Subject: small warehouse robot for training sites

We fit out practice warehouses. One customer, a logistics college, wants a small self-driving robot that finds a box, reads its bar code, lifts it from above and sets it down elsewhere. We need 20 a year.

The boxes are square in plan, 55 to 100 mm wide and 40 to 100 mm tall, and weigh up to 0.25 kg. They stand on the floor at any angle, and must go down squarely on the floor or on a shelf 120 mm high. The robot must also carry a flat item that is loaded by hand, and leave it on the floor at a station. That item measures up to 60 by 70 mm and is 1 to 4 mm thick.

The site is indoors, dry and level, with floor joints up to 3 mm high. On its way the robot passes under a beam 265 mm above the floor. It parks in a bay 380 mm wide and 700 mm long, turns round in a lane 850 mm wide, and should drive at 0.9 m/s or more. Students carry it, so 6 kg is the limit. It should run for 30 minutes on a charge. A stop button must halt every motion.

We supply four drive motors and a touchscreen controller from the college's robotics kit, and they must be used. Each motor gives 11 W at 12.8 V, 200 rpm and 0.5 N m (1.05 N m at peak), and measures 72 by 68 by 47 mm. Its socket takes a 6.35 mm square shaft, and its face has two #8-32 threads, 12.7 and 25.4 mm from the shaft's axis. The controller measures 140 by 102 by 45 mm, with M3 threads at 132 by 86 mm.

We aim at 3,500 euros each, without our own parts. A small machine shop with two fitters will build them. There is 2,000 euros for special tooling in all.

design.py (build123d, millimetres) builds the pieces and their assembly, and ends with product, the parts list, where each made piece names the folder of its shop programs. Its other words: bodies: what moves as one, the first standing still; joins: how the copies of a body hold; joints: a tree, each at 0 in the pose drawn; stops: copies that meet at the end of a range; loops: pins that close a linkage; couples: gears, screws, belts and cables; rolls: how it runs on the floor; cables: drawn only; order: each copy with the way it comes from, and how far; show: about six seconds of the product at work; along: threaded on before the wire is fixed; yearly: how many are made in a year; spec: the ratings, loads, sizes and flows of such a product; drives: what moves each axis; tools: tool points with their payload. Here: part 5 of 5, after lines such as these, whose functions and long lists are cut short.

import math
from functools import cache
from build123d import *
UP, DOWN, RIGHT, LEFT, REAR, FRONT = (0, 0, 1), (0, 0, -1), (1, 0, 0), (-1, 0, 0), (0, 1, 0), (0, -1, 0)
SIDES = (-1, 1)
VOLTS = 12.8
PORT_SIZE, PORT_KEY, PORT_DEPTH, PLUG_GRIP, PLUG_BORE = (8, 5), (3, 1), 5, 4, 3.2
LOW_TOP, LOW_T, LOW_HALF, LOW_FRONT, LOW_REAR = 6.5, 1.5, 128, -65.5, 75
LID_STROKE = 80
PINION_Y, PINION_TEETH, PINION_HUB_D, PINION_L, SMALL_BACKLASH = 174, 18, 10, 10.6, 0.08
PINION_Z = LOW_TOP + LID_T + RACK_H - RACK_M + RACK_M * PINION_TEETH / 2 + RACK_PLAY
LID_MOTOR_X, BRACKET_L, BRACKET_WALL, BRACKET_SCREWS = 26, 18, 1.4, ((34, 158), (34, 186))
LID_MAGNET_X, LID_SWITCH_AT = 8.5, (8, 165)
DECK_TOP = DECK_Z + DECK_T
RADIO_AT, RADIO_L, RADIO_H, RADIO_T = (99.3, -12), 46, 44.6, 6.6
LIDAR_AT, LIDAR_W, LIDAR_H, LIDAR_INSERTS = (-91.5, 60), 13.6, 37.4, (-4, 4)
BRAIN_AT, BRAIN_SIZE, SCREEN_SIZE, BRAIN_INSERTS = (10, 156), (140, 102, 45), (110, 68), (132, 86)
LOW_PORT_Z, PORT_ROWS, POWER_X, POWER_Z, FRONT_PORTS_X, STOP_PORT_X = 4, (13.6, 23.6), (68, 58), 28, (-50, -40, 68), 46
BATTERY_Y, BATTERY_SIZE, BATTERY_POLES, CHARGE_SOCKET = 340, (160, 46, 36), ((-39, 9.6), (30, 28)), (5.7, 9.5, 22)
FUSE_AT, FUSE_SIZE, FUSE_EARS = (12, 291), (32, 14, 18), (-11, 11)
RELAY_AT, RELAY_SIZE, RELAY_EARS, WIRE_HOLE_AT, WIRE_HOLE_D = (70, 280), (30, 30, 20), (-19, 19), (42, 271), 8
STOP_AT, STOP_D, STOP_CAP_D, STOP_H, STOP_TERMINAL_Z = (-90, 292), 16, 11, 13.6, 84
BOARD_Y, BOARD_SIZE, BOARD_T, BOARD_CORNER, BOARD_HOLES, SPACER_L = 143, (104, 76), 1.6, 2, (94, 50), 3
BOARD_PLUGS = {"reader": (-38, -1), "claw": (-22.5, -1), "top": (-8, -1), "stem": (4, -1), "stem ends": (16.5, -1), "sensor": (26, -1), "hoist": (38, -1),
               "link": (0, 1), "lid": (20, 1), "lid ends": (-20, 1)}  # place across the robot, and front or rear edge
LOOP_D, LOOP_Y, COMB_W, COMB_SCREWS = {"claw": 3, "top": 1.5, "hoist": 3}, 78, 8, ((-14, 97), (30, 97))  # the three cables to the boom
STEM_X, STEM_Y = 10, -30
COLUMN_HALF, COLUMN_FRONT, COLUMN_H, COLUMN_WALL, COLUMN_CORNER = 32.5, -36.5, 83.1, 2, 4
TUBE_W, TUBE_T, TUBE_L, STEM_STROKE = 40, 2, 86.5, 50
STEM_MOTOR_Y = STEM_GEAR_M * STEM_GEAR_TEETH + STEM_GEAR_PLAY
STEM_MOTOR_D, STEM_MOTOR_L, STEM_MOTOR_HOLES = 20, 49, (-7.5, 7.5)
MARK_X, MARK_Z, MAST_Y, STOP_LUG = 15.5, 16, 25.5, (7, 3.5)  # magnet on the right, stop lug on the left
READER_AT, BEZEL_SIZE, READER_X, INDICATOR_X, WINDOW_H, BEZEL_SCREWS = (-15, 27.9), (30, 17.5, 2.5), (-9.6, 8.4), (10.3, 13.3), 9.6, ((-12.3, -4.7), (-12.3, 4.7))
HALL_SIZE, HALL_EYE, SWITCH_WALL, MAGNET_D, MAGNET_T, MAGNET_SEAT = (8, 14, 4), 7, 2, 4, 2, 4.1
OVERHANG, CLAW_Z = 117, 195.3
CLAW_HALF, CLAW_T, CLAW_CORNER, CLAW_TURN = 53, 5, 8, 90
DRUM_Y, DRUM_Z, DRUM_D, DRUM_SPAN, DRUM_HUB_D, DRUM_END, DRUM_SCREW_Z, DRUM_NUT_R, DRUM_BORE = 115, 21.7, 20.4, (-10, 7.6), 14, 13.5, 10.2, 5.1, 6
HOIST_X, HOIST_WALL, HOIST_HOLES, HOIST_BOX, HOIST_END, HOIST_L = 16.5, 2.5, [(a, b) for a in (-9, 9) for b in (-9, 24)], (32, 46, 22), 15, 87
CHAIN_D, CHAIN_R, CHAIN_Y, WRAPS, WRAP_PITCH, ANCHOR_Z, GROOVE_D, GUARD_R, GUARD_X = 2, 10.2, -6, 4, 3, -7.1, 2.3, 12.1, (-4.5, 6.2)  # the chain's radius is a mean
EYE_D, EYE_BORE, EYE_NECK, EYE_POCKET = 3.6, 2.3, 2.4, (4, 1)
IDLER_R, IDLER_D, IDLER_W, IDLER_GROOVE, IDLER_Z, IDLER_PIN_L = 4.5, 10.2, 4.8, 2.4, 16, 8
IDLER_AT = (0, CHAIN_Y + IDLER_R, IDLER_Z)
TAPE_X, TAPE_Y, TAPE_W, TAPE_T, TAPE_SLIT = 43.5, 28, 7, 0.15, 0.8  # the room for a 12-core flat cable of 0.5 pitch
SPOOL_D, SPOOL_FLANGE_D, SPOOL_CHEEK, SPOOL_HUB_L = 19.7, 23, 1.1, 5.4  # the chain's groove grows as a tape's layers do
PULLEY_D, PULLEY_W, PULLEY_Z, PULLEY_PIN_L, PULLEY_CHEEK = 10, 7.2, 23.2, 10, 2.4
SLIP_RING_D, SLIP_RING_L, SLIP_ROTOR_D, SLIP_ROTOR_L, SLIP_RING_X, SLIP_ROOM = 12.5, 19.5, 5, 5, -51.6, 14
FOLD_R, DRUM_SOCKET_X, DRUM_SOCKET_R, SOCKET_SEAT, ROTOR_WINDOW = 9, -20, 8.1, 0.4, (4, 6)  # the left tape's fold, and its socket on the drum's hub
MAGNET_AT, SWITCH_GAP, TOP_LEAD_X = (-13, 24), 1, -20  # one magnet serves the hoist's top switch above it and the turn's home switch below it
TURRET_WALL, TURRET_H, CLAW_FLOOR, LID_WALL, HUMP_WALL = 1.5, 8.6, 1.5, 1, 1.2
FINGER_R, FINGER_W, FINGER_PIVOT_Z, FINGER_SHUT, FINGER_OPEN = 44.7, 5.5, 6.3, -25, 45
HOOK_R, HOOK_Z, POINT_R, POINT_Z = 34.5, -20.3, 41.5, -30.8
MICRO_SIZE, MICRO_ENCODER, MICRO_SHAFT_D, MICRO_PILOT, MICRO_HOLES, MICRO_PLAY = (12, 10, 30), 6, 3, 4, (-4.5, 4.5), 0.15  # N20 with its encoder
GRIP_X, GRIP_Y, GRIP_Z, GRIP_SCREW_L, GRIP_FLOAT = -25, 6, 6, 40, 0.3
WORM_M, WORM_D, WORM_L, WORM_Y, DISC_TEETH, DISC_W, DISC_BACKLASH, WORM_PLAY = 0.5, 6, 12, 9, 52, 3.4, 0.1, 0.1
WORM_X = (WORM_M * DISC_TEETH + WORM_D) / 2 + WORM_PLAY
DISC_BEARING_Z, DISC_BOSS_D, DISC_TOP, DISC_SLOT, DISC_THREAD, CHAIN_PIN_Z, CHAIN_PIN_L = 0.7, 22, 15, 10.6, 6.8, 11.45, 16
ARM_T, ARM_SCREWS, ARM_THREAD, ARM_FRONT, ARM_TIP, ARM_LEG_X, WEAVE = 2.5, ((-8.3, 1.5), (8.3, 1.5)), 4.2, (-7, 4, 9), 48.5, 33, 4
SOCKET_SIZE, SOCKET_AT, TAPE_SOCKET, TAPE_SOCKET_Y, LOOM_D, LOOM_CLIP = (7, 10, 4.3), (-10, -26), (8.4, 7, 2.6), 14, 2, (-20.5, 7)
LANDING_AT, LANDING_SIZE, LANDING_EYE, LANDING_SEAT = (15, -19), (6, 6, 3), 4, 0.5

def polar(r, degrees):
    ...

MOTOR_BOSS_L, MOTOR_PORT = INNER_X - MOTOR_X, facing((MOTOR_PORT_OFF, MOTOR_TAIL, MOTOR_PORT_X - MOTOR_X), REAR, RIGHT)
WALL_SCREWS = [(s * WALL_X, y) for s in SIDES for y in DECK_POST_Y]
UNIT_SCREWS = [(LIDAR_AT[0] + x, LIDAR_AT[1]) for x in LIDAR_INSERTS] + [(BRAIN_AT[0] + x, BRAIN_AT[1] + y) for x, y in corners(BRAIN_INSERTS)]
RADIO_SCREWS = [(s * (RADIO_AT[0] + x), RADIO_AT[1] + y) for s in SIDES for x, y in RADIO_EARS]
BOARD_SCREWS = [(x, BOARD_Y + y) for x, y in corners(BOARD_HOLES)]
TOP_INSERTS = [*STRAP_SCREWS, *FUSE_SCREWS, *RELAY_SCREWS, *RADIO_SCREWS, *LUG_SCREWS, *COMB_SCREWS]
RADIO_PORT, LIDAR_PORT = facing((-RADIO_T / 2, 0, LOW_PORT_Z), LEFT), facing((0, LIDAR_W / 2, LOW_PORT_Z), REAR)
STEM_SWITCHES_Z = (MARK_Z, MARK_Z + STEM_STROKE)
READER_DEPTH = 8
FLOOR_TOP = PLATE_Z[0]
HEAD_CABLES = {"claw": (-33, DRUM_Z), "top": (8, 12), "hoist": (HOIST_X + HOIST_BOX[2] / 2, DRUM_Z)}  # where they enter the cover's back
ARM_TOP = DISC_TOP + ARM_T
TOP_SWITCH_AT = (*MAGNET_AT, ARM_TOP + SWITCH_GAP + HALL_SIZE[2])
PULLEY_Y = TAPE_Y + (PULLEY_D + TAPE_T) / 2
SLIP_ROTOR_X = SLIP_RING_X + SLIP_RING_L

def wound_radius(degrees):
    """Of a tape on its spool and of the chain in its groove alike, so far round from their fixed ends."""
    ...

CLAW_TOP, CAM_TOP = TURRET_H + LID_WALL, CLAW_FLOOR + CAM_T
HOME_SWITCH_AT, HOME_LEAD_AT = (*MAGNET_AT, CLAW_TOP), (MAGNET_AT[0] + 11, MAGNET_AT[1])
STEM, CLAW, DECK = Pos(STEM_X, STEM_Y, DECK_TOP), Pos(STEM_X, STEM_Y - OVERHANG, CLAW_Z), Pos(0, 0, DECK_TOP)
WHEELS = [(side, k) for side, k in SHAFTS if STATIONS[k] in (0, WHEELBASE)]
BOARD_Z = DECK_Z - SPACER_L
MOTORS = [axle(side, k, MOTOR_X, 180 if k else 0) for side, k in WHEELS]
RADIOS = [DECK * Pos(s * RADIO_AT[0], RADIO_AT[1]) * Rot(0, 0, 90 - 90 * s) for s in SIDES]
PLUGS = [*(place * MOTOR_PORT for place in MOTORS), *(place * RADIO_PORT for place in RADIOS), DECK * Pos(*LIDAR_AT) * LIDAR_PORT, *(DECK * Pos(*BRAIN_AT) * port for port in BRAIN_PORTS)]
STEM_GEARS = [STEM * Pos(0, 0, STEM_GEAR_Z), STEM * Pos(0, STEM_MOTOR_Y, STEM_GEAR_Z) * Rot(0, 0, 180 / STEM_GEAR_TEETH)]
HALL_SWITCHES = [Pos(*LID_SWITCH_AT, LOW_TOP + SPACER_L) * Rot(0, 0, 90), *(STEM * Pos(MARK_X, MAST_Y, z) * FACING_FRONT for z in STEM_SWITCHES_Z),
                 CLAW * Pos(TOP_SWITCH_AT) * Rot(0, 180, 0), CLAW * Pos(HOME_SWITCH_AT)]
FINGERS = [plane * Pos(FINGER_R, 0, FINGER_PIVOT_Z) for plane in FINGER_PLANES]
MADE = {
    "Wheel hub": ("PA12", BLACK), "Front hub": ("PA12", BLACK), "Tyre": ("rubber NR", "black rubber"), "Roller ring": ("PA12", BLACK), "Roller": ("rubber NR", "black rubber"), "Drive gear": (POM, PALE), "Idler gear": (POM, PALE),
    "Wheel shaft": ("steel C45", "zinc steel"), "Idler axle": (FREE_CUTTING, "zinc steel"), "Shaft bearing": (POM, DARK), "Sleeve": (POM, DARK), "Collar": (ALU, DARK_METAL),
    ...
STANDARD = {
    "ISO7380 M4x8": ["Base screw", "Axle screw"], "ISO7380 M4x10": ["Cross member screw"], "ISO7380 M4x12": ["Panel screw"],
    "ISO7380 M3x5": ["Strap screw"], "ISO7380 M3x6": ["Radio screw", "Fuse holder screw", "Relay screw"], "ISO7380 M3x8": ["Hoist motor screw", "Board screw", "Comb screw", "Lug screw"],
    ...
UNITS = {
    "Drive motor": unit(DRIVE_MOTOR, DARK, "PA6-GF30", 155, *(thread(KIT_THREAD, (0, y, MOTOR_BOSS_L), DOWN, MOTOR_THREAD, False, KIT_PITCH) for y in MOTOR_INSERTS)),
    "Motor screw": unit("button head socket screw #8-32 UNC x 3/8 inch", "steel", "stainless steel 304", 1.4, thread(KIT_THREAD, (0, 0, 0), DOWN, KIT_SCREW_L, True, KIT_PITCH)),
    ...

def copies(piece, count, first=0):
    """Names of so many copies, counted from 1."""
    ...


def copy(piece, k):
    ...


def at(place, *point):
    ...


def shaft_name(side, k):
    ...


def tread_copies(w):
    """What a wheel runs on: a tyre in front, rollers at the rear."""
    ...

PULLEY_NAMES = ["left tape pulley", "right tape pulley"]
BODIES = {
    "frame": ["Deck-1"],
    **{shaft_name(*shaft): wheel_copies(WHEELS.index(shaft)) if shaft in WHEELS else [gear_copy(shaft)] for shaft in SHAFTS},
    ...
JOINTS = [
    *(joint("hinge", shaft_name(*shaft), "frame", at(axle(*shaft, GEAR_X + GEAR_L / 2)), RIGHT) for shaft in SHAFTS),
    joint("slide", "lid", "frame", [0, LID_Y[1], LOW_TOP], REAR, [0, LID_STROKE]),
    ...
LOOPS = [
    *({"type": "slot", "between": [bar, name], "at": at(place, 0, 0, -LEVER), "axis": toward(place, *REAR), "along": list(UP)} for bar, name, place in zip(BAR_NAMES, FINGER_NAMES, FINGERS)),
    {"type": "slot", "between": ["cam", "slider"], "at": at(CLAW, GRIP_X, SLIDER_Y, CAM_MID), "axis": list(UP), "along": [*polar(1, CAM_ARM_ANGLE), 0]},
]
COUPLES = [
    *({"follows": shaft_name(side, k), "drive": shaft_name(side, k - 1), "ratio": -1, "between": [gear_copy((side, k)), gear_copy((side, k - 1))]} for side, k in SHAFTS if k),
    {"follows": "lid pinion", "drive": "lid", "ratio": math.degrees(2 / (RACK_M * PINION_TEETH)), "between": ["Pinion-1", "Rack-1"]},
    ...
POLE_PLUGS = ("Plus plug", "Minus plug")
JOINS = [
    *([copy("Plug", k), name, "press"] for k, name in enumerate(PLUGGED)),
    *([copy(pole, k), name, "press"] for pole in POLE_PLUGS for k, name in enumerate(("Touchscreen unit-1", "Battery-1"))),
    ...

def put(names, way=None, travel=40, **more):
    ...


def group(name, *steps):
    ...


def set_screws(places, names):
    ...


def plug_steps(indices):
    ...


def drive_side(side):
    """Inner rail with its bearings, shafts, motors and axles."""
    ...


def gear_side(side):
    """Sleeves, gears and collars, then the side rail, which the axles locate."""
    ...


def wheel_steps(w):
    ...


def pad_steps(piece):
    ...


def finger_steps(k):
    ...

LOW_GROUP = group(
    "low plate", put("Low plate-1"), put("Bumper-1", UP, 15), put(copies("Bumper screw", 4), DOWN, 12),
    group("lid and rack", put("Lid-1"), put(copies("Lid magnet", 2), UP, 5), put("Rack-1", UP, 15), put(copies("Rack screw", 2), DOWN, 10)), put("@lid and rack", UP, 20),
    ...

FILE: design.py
COLUMN_GROUP = group(
    "column", put("Stem base-1"), put(["Screw bearing outer ring-1", "Screw bearing inner ring-1"], UP, 15), put(copies("Keeper washer", 2), UP, 12), put(copies("Keeper screw", 2), UP, 12),
    put(copies("Hall switch", 2, 1), FRONT, 10), put(copies("Switch screw", 2), REAR, 10),
    put(["Stem motor-1", "Stem motor shaft-1"], UP, 20), put(copies("Stem motor screw", 2), DOWN, 15),
    group("stem tube", put("Nut carrier-1"), put(copies("Tie insert", 4), DOWN, 20), put(["Lead nut-1", "Lead screw-1"], DOWN, 80), put(copies("Lead nut screw", 2), DOWN, 20),
          put("Stem tube-1", UP, 80), put("Stem magnet-1", REAR, 5)),
    put("@stem tube", UP, 90), put("Stem gear-1", DOWN, 20), put("Stem gear-2", DOWN, 20), *set_screws(STEM_GEARS, copies("Stem gear screw", 2)),
    group("column housing", put("Column-1"), put(copies("Column insert", 4), DOWN, 20), *pad_steps("Pad insert"),
          put(["Code reader-1", "Indicator-1"], FRONT, 15), put("Reader bezel-1", FRONT, 10), put(copies("Bezel screw", 2), FRONT, 10),
          put(["Stem sensor-1", "Sensor lens-1", "Sensor lamp-1"], FRONT, 10), put(copies("Sensor screw", 2), REAR, 100)),
    put("@column housing", UP, 105), put(copies("Base screw", 2), DOWN, 12),
    put(copies("Guide pad", 4), UP, 50), *pad_steps("Pad screw"))
DECK_GROUP = group(
    "deck", put("Deck-1"), put(copies("Deck insert", len(TOP_INSERTS)), UP, 8), put(copies("Deck insert", len(BOARD_SCREWS), len(TOP_INSERTS)), DOWN, 8),
    put(copies("Deck wall", 2), UP, 15), put(copies("Wall screw", len(WALL_SCREWS)), DOWN, 12), put("Cross wall-1", UP, 15), put("Round bar-1", UP, 15), put("Dome screw-1", LEFT, 15), put("Dome screw-2", RIGHT, 15),
    put([*copies("Radio", 2), "Lidar scanner-1"], UP, 20), put(["Touchscreen unit-1", "Touchscreen-1"], UP, 20), put(copies("Unit screw", len(UNIT_SCREWS)), DOWN, 12),
    put(copies("Radio screw", len(RADIO_SCREWS)), UP, 50), *plug_steps(range(len(MOTORS), len(PLUGS))), put([copy(pole, 0) for pole in POLE_PLUGS], REAR, 8),
    put("Cable comb-1", UP, 15), put(copies("Comb screw", 2), UP, 12),
    put(copies("Board spacer", 4), DOWN, 10), put("Controller board-1", DOWN, 20), put(copies("Board screw", 4), DOWN, 12),
    put("Stop switch-1", UP, 25), put("Stop switch nut-1", DOWN, 20), put("Fuse holder-1", UP, 20), put(copies("Fuse holder screw", 2), UP, 25),
    put("Stop relay-1", UP, 20), put(copies("Relay screw", 2), UP, 25),
    COLUMN_GROUP, put("@column", UP, 30), put(copies("Column screw", 2), DOWN, 25), put(copies("Lug screw", 2), UP, 12))
BOOM_GROUP = group(
    "boom", put("Boom-1"), group("chain idler", put("Idler-1"), put("Idler pin-1", LEFT, 10)), put("@chain idler", UP, 20),
    *(step for k, name in enumerate(PULLEY_NAMES) for step in (group(name, put(copy("Tape pulley", k)), put(copy("Pulley pin", k), LEFT, 12)), put("@" + name, UP, 20))),
    put("Hall switch-4", DOWN, 25), put("Switch screw-3", UP, 15))
CLAW_GROUP = group(
    "claw", put("Claw base-1"), put(["Disc bearing outer ring-1", "Disc bearing inner ring-1"], DOWN, 12), *(step for k in range(len(FINGERS)) for step in finger_steps(k)), put("Cam plate-1", UP, 15),
    group("grip drive", put(["Grip motor-1", "Grip motor screw-1"]), put("Slider-1", FRONT, 35), put("Thrust nut-1", FRONT, 10), put(["Thrust bearing outer ring-1", "Thrust bearing inner ring-1"], FRONT, 10),
          put("Thrust nut-2", FRONT, 5), put("Slider rod-1", FRONT, 20)), put("@grip drive", UP, 15),
    put(["Turn motor-1", "Turn motor shaft-1"], UP, 15), put(copies("Turn motor screw", 2), path=[[0, -4, 0], [0, 0, 10]]), put("Worm-1", path=[[0, -8, 0], [0, 0, 15]]),
    group("disc", put("Disc-1"), put("Chain eye-1", UP, 10), put("Chain pin-1", RIGHT, 22)), put("@disc", UP, 20), put("Disc screw-1", DOWN, 10),
    put(["Claw socket-1", "Landing sensor-1"], UP, 15),
    group("claw cover", put("Claw cover-1"), put("Hall switch-5", UP, 8), put("Switch screw-4", DOWN, 8)), put("@claw cover", UP, 20), put(copies("Claw screw", 4), UP, 10),
    put("Lead arm-1", UP, 10), put(copies("Arm screw", 2), UP, 10), put(["Claw magnet-1", "Tape socket-1", *copies("Trim weight", 2)], UP, 10))
ORDER = [
    *drive_side(-1), put(copies("Cross member", 2), RIGHT, 20), put(copies("Cross member screw", 2), LEFT, 15),
    group("right drive", *drive_side(1)), put("@right drive", RIGHT, 90), put(copies("Cross member screw", 2, 2), RIGHT, 15),
    *gear_side(-1), *gear_side(1), put("Rear panel-1", REAR, 35),
    put(copies("Panel screw", 2), LEFT, 15), put(copies("Panel screw", 2, 2), RIGHT, 15), put(copies("Locknut", 2), RIGHT, 8), put(copies("Locknut", 2, 2), LEFT, 8),
    *(step for w in range(len(WHEELS)) for step in wheel_steps(w)),
    *plug_steps(range(len(MOTORS))), LOW_GROUP, put("@low plate", DOWN, 40), put(copies("Low plate screw", 4), DOWN, 28),
    put([*copies("Deck standoff", 6), *copies("Motor hanger", 4)], UP, 30), DECK_GROUP, put("@deck", UP, 40),
    put([*copies("Deck screw", 6), *copies("Hanger screw", 4)], UP, 55),
    put("Battery-1", UP, 45), put(copies("Battery strap", 2), UP, 45), put(copies("Strap screw", 4), UP, 45), put([copy(pole, 1) for pole in POLE_PLUGS], FRONT, 8),
    BOOM_GROUP, put("@boom", UP, 30), put(copies("Tie screw", 4), UP, 120),
    group("hoist motor", put(["Hoist motor-1", "Hoist motor shaft-1"]), put("Tape spool-1", RIGHT, 16), put("Drum nut-2", RIGHT, 8), put("Drum screw-2", UP, 8)), put("@hoist motor", UP, 45), put(copies("Hoist motor screw", 4), LEFT, 10),
    group("drum", put("Drum-1"), put("Drum nut-1", RIGHT, 8)), put("@drum", path=[[-16, 0, 0], [0, 0, 40]]), put("Drum screw-1", UP, 15), put("Chain eye-2", UP, 15), put("Anchor screw-1", UP, 15),
    group("slip ring", put("Slip ring holder-1"), put(["Slip ring-1", "Slip ring rotor-1"], RIGHT, 8)), put("@slip ring", LEFT, 30), put(copies("Holder screw", 2), UP, 40), put("Tape socket-2", UP, 10),
    put("Hoist cover-1", UP, 45), put(copies("Hoist cover screw", 4), UP, 12),
    CLAW_GROUP, put("@claw", DOWN, 30),
]


# ---- Cables

def lead(d, *corners, finish="black rubber", bend=3.5):
    """A cable through corners (body, point), each rounded to so many diameters."""
    points = [Vector(*p) for _, p in corners]
    ways = [(b - a).normalized() for a, b in zip(points, points[1:])]
    through = [(corners[0][0], points[0], ways[0])]
    for (body, _), point, before, after in zip(corners[1:], points[1:], ways, ways[1:]):
        reach = bend * d * math.tan(math.radians(before.get_angle(after)) / 2)
        for spot, way in ((point - before * reach, before), (point + after * reach, after)):
            if (spot - through[-1][1]).length > 0.5:
                through.append((body, spot, way))
    through.append((corners[-1][0], points[-1], ways[-1]))
    return {"d": d, "finish": finish, "through": [[body, [round(v, 2) for v in point], [round(v, 3) for v in way]] for body, point, way in through]}


def along(body, *points, place=Pos()):
    return [(body, at(place, *point)) for point in points]


PLUG_Z, BRAIN_REAR = BOARD_Z - BOARD_T - 2.5, BRAIN_AT[1] + BRAIN_SIZE[1] / 2 - PORT_DEPTH
BATTERY_FRONT = BATTERY_Y - BATTERY_SIZE[1] / 2 + PORT_DEPTH


def plug(name):
    x, edge = BOARD_PLUGS[name]
    return x, BOARD_Y + edge * (BOARD_SIZE[1] / 2 - 3), PLUG_Z


def to_board(name, x, z):
    """From the column's cable gate, down through the deck to a plug on the board's front edge."""
    return along("frame", (x, 44, z), (plug(name)[0], 68, z), (plug(name)[0], 68, PLUG_Z), plug(name))


def service_loop(name, *inside):
    """From a plug on the board, up through the comb, in a loop that gives the stem its stroke, and on inside the head."""
    x, (hole_x, hole_z) = plug(name)[0], HEAD_CABLES[name]
    return lead(LOOP_D[name], *along("frame", plug(name), (x, LOOP_Y, PLUG_Z), (x, LOOP_Y, 150), (x, 140, 150)), *along("stem", (STEM_X + hole_x, 140, CLAW_Z + hole_z)), *along("stem", *inside, place=CLAW))


def front_port(k):
    return FRONT_PORTS_X[k], BRAIN_AT[1] - BRAIN_SIZE[1] / 2 + PORT_DEPTH, DECK_LEAD_Z


def pair(d, apart, *corners):
    """A red and a black core side by side."""
    return [lead(d, *((body, Vector(*point) + Vector(*apart) * side / 2) for body, point in corners), finish=finish) for side, finish in zip(SIDES, ("red rubber", "black rubber"))]


def cord(d, finish, *stations):
    """Through stations (body, point, way), measured from the claw's axis."""
    return {"d": d, "finish": finish, "through": [[body, at(CLAW, *point), [round(v, 3) for v in Vector(*way).normalized()]] for body, point, way in stations]}


def wound(x, r, degrees):
    """Point and way of what is wound on the drum, so far round from its top."""
    up, forward = polar(r, degrees)
    return (x, DRUM_Y - forward, DRUM_Z + up), (0, -up, -forward)


def chain_turn(degrees):
    return wound(ANCHOR_Z + WRAP_PITCH * degrees / 360, wound_radius(degrees), degrees)


def tape_turn(x, degrees):
    return wound(x, wound_radius(degrees), degrees)


def tape(x, end):
    """From its spool, over its pulley, down to the arm and through its slits."""
    take_off, top, under = tape_turn(x, 360 * WRAPS)[0], (x, PULLEY_Y, PULLEY_Z + PULLEY_Y - TAPE_Y), DISC_TOP + 0.3
    return cord(TAPE_T, TAPE_FINISH, ("stem", take_off, Vector(top) - Vector(take_off)), ("stem", top, FRONT), ("stem", (x, TAPE_Y, PULLEY_Z), DOWN), ("disc", (x, TAPE_Y, ARM_TOP), DOWN),
                ("disc", (x, TAPE_Y, under + 0.6), DOWN), ("disc", (x, TAPE_Y - 0.6, under), FRONT), ("disc", (x, TAPE_Y - WEAVE + 0.6, under), FRONT), ("disc", (x, TAPE_Y - WEAVE, under + 0.6), UP),
                ("disc", (x, TAPE_Y - WEAVE, ARM_TOP), UP), ("disc", (x, TAPE_Y - WEAVE - 0.6, ARM_TOP + 0.6), FRONT), ("disc", (x, end, ARM_TOP + 0.6), FRONT))


def tape_turns(x, *start):
    """From its bonded end, round the spool."""
    return cord(TAPE_T, TAPE_FINISH, *start, *(("drum", *tape_turn(x, degrees)) for degrees in range(45, 360 * WRAPS + 1, 45)))


def in_claw(d, z, *points):
    """A lead under the claw's cover."""
    return lead(d, *along("claw", *((*point, z)[:3] for point in points), place=CLAW), bend=3.1)


def motor_lead(w, row, drop_y):
    x, y, z = at(MOTORS[w] * MOTOR_PORT, 0, 0, -PORT_DEPTH)
    return lead(3, *along("frame", (x, BRAIN_REAR, DECK_TOP + row), (x, drop_y, DECK_TOP + row), (x, drop_y, z), (x, y, z)))


TAPE_FINISH, TAKE_OFF, IDLER_TOP = "#dcdddd plastic", chain_turn(360 * WRAPS)[0], (*IDLER_AT[:2], IDLER_Z + IDLER_R)
FUSE_Z, POLE_Z, SIGNAL_Z, DECK_LEAD_Z = (DECK_TOP + z for z in (BATTERY_POLES[0][1], POWER_Z, PORT_ROWS[0], LOW_PORT_Z))
STOP_SIDE, SWITCH_SIDE, RELAY_LEFT, RELAY_FRONT = STOP_AT[0] + 7.2, HALL_SIZE[0] / 2, RELAY_AT[0] - RELAY_SIZE[0] / 2, RELAY_AT[1] - RELAY_SIZE[1] / 2
LOOM_Z, SOCKET_TOP, TOP_LEAD_Z, TAPE_WAY_Z = ARM_TOP + 0.6 * LOOM_D, CLAW_FLOOR + SOCKET_SIZE[2], TOP_SWITCH_AT[2] - HALL_SIZE[2] / 2, DRUM_Z + FOLD_R + TAPE_T
SOCKET_RIGHT, SOCKET_REAR, CLAW_LEADS_Z = SOCKET_AT[0] + SOCKET_SIZE[0] / 2, SOCKET_AT[1] + SOCKET_SIZE[1] / 2, (4.3, 5.5)
# 12.8 V rail: battery (20 A) > 20 A fuse > stop relay > touchscreen unit, on 2.5 mm2 cores. The battery is charged in place, through its own socket.
#   The latching stop switch holds the relay's control input (10 mA). Once it opens, the relay's signal contact has every drive brake, and 0.5 s later the relay cuts the rail.
#   Touchscreen unit > four drive motors (2.5 A each, driver and encoder inside), two radios and the lidar scanner, each on a four-core cable of 0.34 mm2 with RS-485. Each port has a 3 A electronic fuse.
#   Touchscreen unit > controller board, 2.5 A, with the RS-485 link. Its five DRV8871 bridges limit the hoist motor to 0.4 A, the stem motor to 0.5 A, the turn and grip motors to 0.24 A, and the lid motor to 0.18 A.
# 5 V rail: step-down converter on the controller board (0.2 A) > microcontroller, four encoders, five Hall switches, landing sensor, code reader with its indicator, and stem sensor.
# Stem and hoist motors: a six-core lead each, with the encoder. Lid motor: two cores; it runs from magnet to magnet.
# Claw: twelve cores > slip ring > tape socket on the drum > left tape > tape socket on the arm > loom > claw socket > turn and grip motors with their encoders, the turn's home switch, and the landing sensor, which stops the hoist before the chain goes slack.
# No brakes: both screws and both worms lock themselves, and the drive motors brake electrically. The robot is for level floors.
CABLES = [
    # The two tapes are the same flat cable, 6.5 wide; only the left one carries current
    tape(-TAPE_X, TAPE_SOCKET_Y + 1), tape(TAPE_X, TAPE_Y - 3 * WEAVE),
    tape_turns(TAPE_X, ("drum", (TAPE_X, DRUM_Y, DRUM_Z + SLIP_ROOM / 2 + 0.3), UP), ("drum", (TAPE_X, DRUM_Y, DRUM_Z + SPOOL_D / 2 - 0.5), UP), ("drum", *tape_turn(TAPE_X, 4))),
    tape_turns(-TAPE_X, *(("drum", (x, DRUM_Y, TAPE_WAY_Z), LEFT) for x in (DRUM_SOCKET_X - 1, 1 - TAPE_X)), *(("drum", (-TAPE_X, DRUM_Y - y, TAPE_WAY_Z), FRONT) for y in (1, 3))),
    # The rotor's twelve leads are soldered to the socket on the drum
    lead(LOOM_D, *along("drum", (SLIP_ROTOR_X + SLIP_ROTOR_L, DRUM_Y, DRUM_Z), *((DRUM_SOCKET_X, DRUM_Y, DRUM_Z + r) for r in (0, DRUM_SOCKET_R)), place=CLAW), bend=3.1),
    cord(CHAIN_D, "steel", ("stem", TAKE_OFF, Vector(IDLER_TOP) - Vector(TAKE_OFF)), ("stem", IDLER_TOP, FRONT), ("stem", (0, CHAIN_Y, IDLER_Z), DOWN), ("disc", (0, CHAIN_Y, CHAIN_PIN_Z + EYE_D / 2), DOWN)),
    cord(CHAIN_D, "steel", *(("drum", *chain_turn(degrees)) for degrees in (math.degrees(EYE_NECK / CHAIN_R), *range(45, 360 * WRAPS + 1, 45)))),
    # The loom lies on the claw's cover in a loop that gives the turn its range
    cord(LOOM_D, "black rubber", ("disc", (TAPE_SOCKET[0] / 2 - TAPE_X, TAPE_SOCKET_Y, LOOM_Z), RIGHT), ("disc", (LOOM_CLIP[0] - 7, TAPE_SOCKET_Y, LOOM_Z), RIGHT), ("disc", (*LOOM_CLIP, LOOM_Z), FRONT),
         ("disc", (LOOM_CLIP[0], LOOM_CLIP[1] - 3, LOOM_Z), FRONT), ("claw", (-35, -17, CLAW_TOP + 1.2), FRONT), ("claw", (-26, SOCKET_AT[1], CLAW_TOP + 1.2), RIGHT),
         ("claw", (SOCKET_AT[0] - 6.5, SOCKET_AT[1], SOCKET_TOP + 6.5), RIGHT), ("claw", (*SOCKET_AT, SOCKET_TOP), DOWN), ("claw", (*SOCKET_AT, SOCKET_TOP - 3), DOWN)),
    # Each motor in the claw has two three-core leads, one over the other
    *(in_claw(1.1, z, (SOCKET_RIGHT, -27), (27, -27), (27, 38), (WORM_X + MICRO_SIZE[0] / 2, 38)) for z in CLAW_LEADS_Z),
    *(in_claw(1.1, z, (-12, SOCKET_REAR), (-16.5, -12), (-16.5, 20), (-14.5, 26), (-14.5, 33), (GRIP_X + MICRO_SIZE[0] / 2, 33)) for z in CLAW_LEADS_Z),
    in_claw(1.1, 4.4, (-9, SOCKET_REAR), (-15, -10), (-15, 15), HOME_LEAD_AT, (*HOME_LEAD_AT, CLAW_TOP + HALL_SIZE[2] / 2), (MAGNET_AT[0] + SWITCH_SIDE, MAGNET_AT[1], CLAW_TOP + HALL_SIZE[2] / 2)),
    in_claw(1.1, 3, (SOCKET_RIGHT, -23), (3, -23), (7, LANDING_AT[1]), (LANDING_AT[0] - LANDING_SIZE[0] / 2, LANDING_AT[1])),
    # The battery's plus lead has a bight, so that its plug comes out
    lead(3, *along("frame", (BATTERY_POLES[0][0], BATTERY_FRONT, FUSE_Z), (BATTERY_POLES[0][0], 280, FUSE_Z), (-15, FUSE_AT[1], FUSE_Z), (FUSE_AT[0] - FUSE_SIZE[0] / 2, FUSE_AT[1], FUSE_Z)), finish="red rubber"),
    lead(3, *along("frame", (FUSE_AT[0] + FUSE_SIZE[0] / 2, FUSE_AT[1], FUSE_Z), (RELAY_LEFT, FUSE_AT[1], FUSE_Z)), finish="red rubber"),
    lead(3, *along("frame", (POWER_X[0], RELAY_FRONT, SIGNAL_Z), (POWER_X[0], 250, SIGNAL_Z), (POWER_X[0], 228, POLE_Z), (POWER_X[0], BRAIN_REAR, POLE_Z)), finish="red rubber"),
    lead(3, *along("frame", (BATTERY_POLES[1][0], BATTERY_FRONT, POLE_Z), (BATTERY_POLES[1][0], 275, POLE_Z), (POWER_X[1], 235, POLE_Z), (POWER_X[1], BRAIN_REAR, POLE_Z))),
    lead(2.5, *along("frame", (STOP_PORT_X, BRAIN_REAR, SIGNAL_Z), (STOP_PORT_X, 235, SIGNAL_Z), (RELAY_LEFT + 5, 250, SIGNAL_Z), (RELAY_LEFT + 5, RELAY_FRONT, SIGNAL_Z))),
    *pair(1.5, (0, 3, 0), *along("frame", *((x, y, STOP_TERMINAL_Z) for x, y in ((STOP_SIDE, STOP_AT[1]), (10, STOP_AT[1]), (34, WIRE_HOLE_AT[1]), WIRE_HOLE_AT)),
                                 (*WIRE_HOLE_AT, SIGNAL_Z), (RELAY_LEFT, WIRE_HOLE_AT[1], SIGNAL_Z))),
    *(motor_lead(w, *((PORT_ROWS[1], 238) if k else (PORT_ROWS[0], 226))) for w, (_, k) in enumerate(WHEELS)),
    lead(3, *along("frame", (0, BRAIN_REAR, DECK_TOP + PORT_ROWS[0]), (0, 228, DECK_TOP + PORT_ROWS[0]), (0, 228, PLUG_Z), plug("link"))),
    *(lead(2.5, *along("frame", at(place * RADIO_PORT, 0, 0, -PORT_DEPTH), (FRONT_PORTS_X[k], RADIO_AT[1], DECK_LEAD_Z), front_port(k))) for k, place in enumerate(RADIOS, 1)),
    lead(2.5, *along("frame", at(DECK * Pos(*LIDAR_AT) * LIDAR_PORT, 0, 0, -PORT_DEPTH), *((x, 85, DECK_LEAD_Z) for x in (LIDAR_AT[0], FRONT_PORTS_X[0])), front_port(0))),
    lead(2.5, *along("frame", (LID_MOTOR_X + MICRO_SIZE[2] - MICRO_ENCODER, PINION_Y, PINION_Z), (66, PINION_Y, PINION_Z), (66, 212, PINION_Z), (plug("lid")[0], 212, PINION_Z), (plug("lid")[0], 212, PLUG_Z), plug("lid"))),
    lead(1.5, *along("frame", at(HALL_SWITCHES[0], SWITCH_SIDE, 0, 2), *((x, 212, LOW_TOP + SPACER_L + 2) for x in (LID_SWITCH_AT[0], plug("lid ends")[0])), (plug("lid ends")[0], 212, PLUG_Z), plug("lid ends"))),
    lead(2.5, *along("frame", (0.5 - STEM_MOTOR_D / 2, STEM_MOTOR_Y, 54), (-19, STEM_MOTOR_Y, 54), (-19, STEM_MOTOR_Y, 17), (-13, 58, 17), place=STEM), *to_board("stem", -2, DECK_TOP + 17)),
    lead(2, *along("frame", (-22, COLUMN_FRONT + READER_DEPTH, READER_AT[1]), (-22, -26, READER_AT[1]), (-27, -16, READER_AT[1]), (-27, 30, READER_AT[1]), (-17, 47, 19.5), (-17, 58, 19.5), place=STEM),
         *along("frame", (-7, 44, DECK_TOP + 19.5), (-19, 69, DECK_TOP + 19.5), (-19, 69, PLUG_Z), (plug("reader")[0], 73, PLUG_Z), plug("reader"))),
    *pair(0.8, (0.6, 0.6, 0.6), *along("frame", *((READER_AT[0] + sum(INDICATOR_X) / 2, y, READER_AT[1]) for y in (COLUMN_FRONT, -26)), (-14, -26, 33), (-27, -26, 33), (-27, 30, 33), (-15, 47, 14), (-15, 58, 14), place=STEM),
          *along("frame", (-5, 40, DECK_TOP + 14), (-14, 65, DECK_TOP + 14), (-14, 65, PLUG_Z), (plug("reader")[0] - 2.5, 67, PLUG_Z), (plug("reader")[0] - 2.5, *plug("reader")[1:]))),
    lead(2, *along("frame", (25.2, COLUMN_FRONT, 34.3), (25.2, -30, 34.3), (27, -16, 34.3), (27, 28, 34.3), (17, 46, 19.5), (17, 58, 19.5), place=STEM), *to_board("sensor", 27, DECK_TOP + 19.5)),
    lead(1.5, *along("frame", (MARK_X + SWITCH_SIDE, MAST_Y - 2, MARK_Z), (26, MAST_Y - 2, MARK_Z), (26, 37, MARK_Z), (12, 50, MARK_Z), (12, 58, MARK_Z), place=STEM), *to_board("stem ends", 22, DECK_TOP + MARK_Z)),
    lead(1.5, *along("frame", (MARK_X + SWITCH_SIDE, MAST_Y - 2, STEM_SWITCHES_Z[1]), (27, MAST_Y - 2, STEM_SWITCHES_Z[1]), (27, 38, STEM_SWITCHES_Z[1]), (7, 50, 45), (7, 50, 18), (7, 58, 18), place=STEM), *to_board("stem ends", 17, DECK_TOP + 18)),
    service_loop("claw", (HEAD_CABLES["claw"][0], 173, DRUM_Z), *((SLIP_RING_X - 1.6, y, DRUM_Z) for y in (157, DRUM_Y))),
    service_loop("top", (HEAD_CABLES["top"][0], 170, HEAD_CABLES["top"][1]), *((TOP_LEAD_X, y, FLOOR_TOP + z) for y, z in ((140, 0.9), (97, 0.9), (87, 5), (70, 5))),
                 *((TOP_LEAD_X - 3, y, TOP_LEAD_Z) for y in (54, MAGNET_AT[1])), (MAGNET_AT[0] - SWITCH_SIDE, MAGNET_AT[1], TOP_LEAD_Z)),
    service_loop("hoist", (HEAD_CABLES["hoist"][0], DRUM_Y - HOIST_END + HOIST_L, DRUM_Z)),
]

product = {
    "name": "Automata warehouse robot",
    "yearly": 20,
    "pieces": {
        **{name: {"folder": name.lower().replace(" ", "_"), "material": material, "finish": finish} for name, (material, finish) in MADE.items()},
        **{name: {"bought": size} for size, names in STANDARD.items() for name in names},
        **UNITS,
    },
    "bodies": BODIES,
    "joins": JOINS,
    "joints": JOINTS,
    "loops": LOOPS,
    "couples": COUPLES,
    "stops": [
        {"joint": "lid", "at": 0, "between": ["Rack-1", "Bridge-1"]}, {"joint": "lid", "at": LID_STROKE, "between": ["Lid-1", "Lid motor bracket-1"]},
        {"joint": "stem", "at": 0, "between": ["Nut carrier-1", "Stem base-1"]}, {"joint": "stem", "at": STEM_STROKE, "between": ["Nut carrier-1", "Column-1"]},
        *({"joint": "claw turn", "at": side * CLAW_TURN, "between": ["Claw cover-1", "Lead arm-1"]} for side in SIDES),
    ],
    "drives": [
        *({"joint": shaft_name(*wheel), "by": [copy("Drive motor", w), copy("Drive motor output", w)], "rated": 0.5, "peak": 1.05, "speed": 1200} for w, wheel in enumerate(WHEELS)),
        {"joint": "stem", "by": ["Stem motor-1", "Stem motor shaft-1"], "rated": 30, "peak": 55, "speed": 20},
        {"joint": "drum", "by": ["Hoist motor-1", "Hoist motor shaft-1"], "rated": 0.2, "peak": 0.2, "speed": 360},
        {"joint": "worm", "by": ["Turn motor-1", "Turn motor shaft-1"], "rated": 0.012, "peak": 0.018, "speed": 60 * DISC_TEETH},
        {"joint": "front finger", "by": ["Grip motor-1", "Grip motor screw-1"], "rated": 0.45, "peak": 0.7, "speed": 12},
        {"joint": "lid", "by": ["Lid motor-1", "Lid motor shaft-1"], "rated": 10, "peak": 25, "speed": 30},
    ],
    "tools": [{"on": "Claw base-1", "at": at(CLAW, 0, 0, HOOK_Z), "payload_kg": 0.25}],
    "rolls": {"along": list(FRONT), "wheels": [[shaft_name(*wheel), *tread_copies(w)] for w, wheel in enumerate(WHEELS)]},
    "cables": CABLES,
    "order": ORDER,
    "show": [
        {"move": {"roll": 250}, "seconds": 1.2},
        {"move": {"front finger": FINGER_OPEN, "drum": 800}, "seconds": 1.2},
        {"move": {"worm": CLAW_TURN * DISC_TEETH / 2}, "seconds": 0.6},
        {"move": {"front finger": FINGER_SHUT}, "seconds": 0.8},
        {"move": {"drum": 0, "stem": STEM_STROKE}, "seconds": 1.2},
        {"move": {"worm": -CLAW_TURN * DISC_TEETH, "lid": LID_STROKE}, "seconds": 1},
        {"move": {"worm": 0, "lid": 0, "stem": 0, "front finger": 0, "roll": 0}, "seconds": 1.2},
    ],
    "spec": {"grams": 5200, "volts": VOLTS, "loads": [{"joint": "stem", "newtons": 55}, {"joint": "lid", "newtons": 25}, {"on": "Idler-1", "newtons": 20, "way": list(DOWN)}]},
}
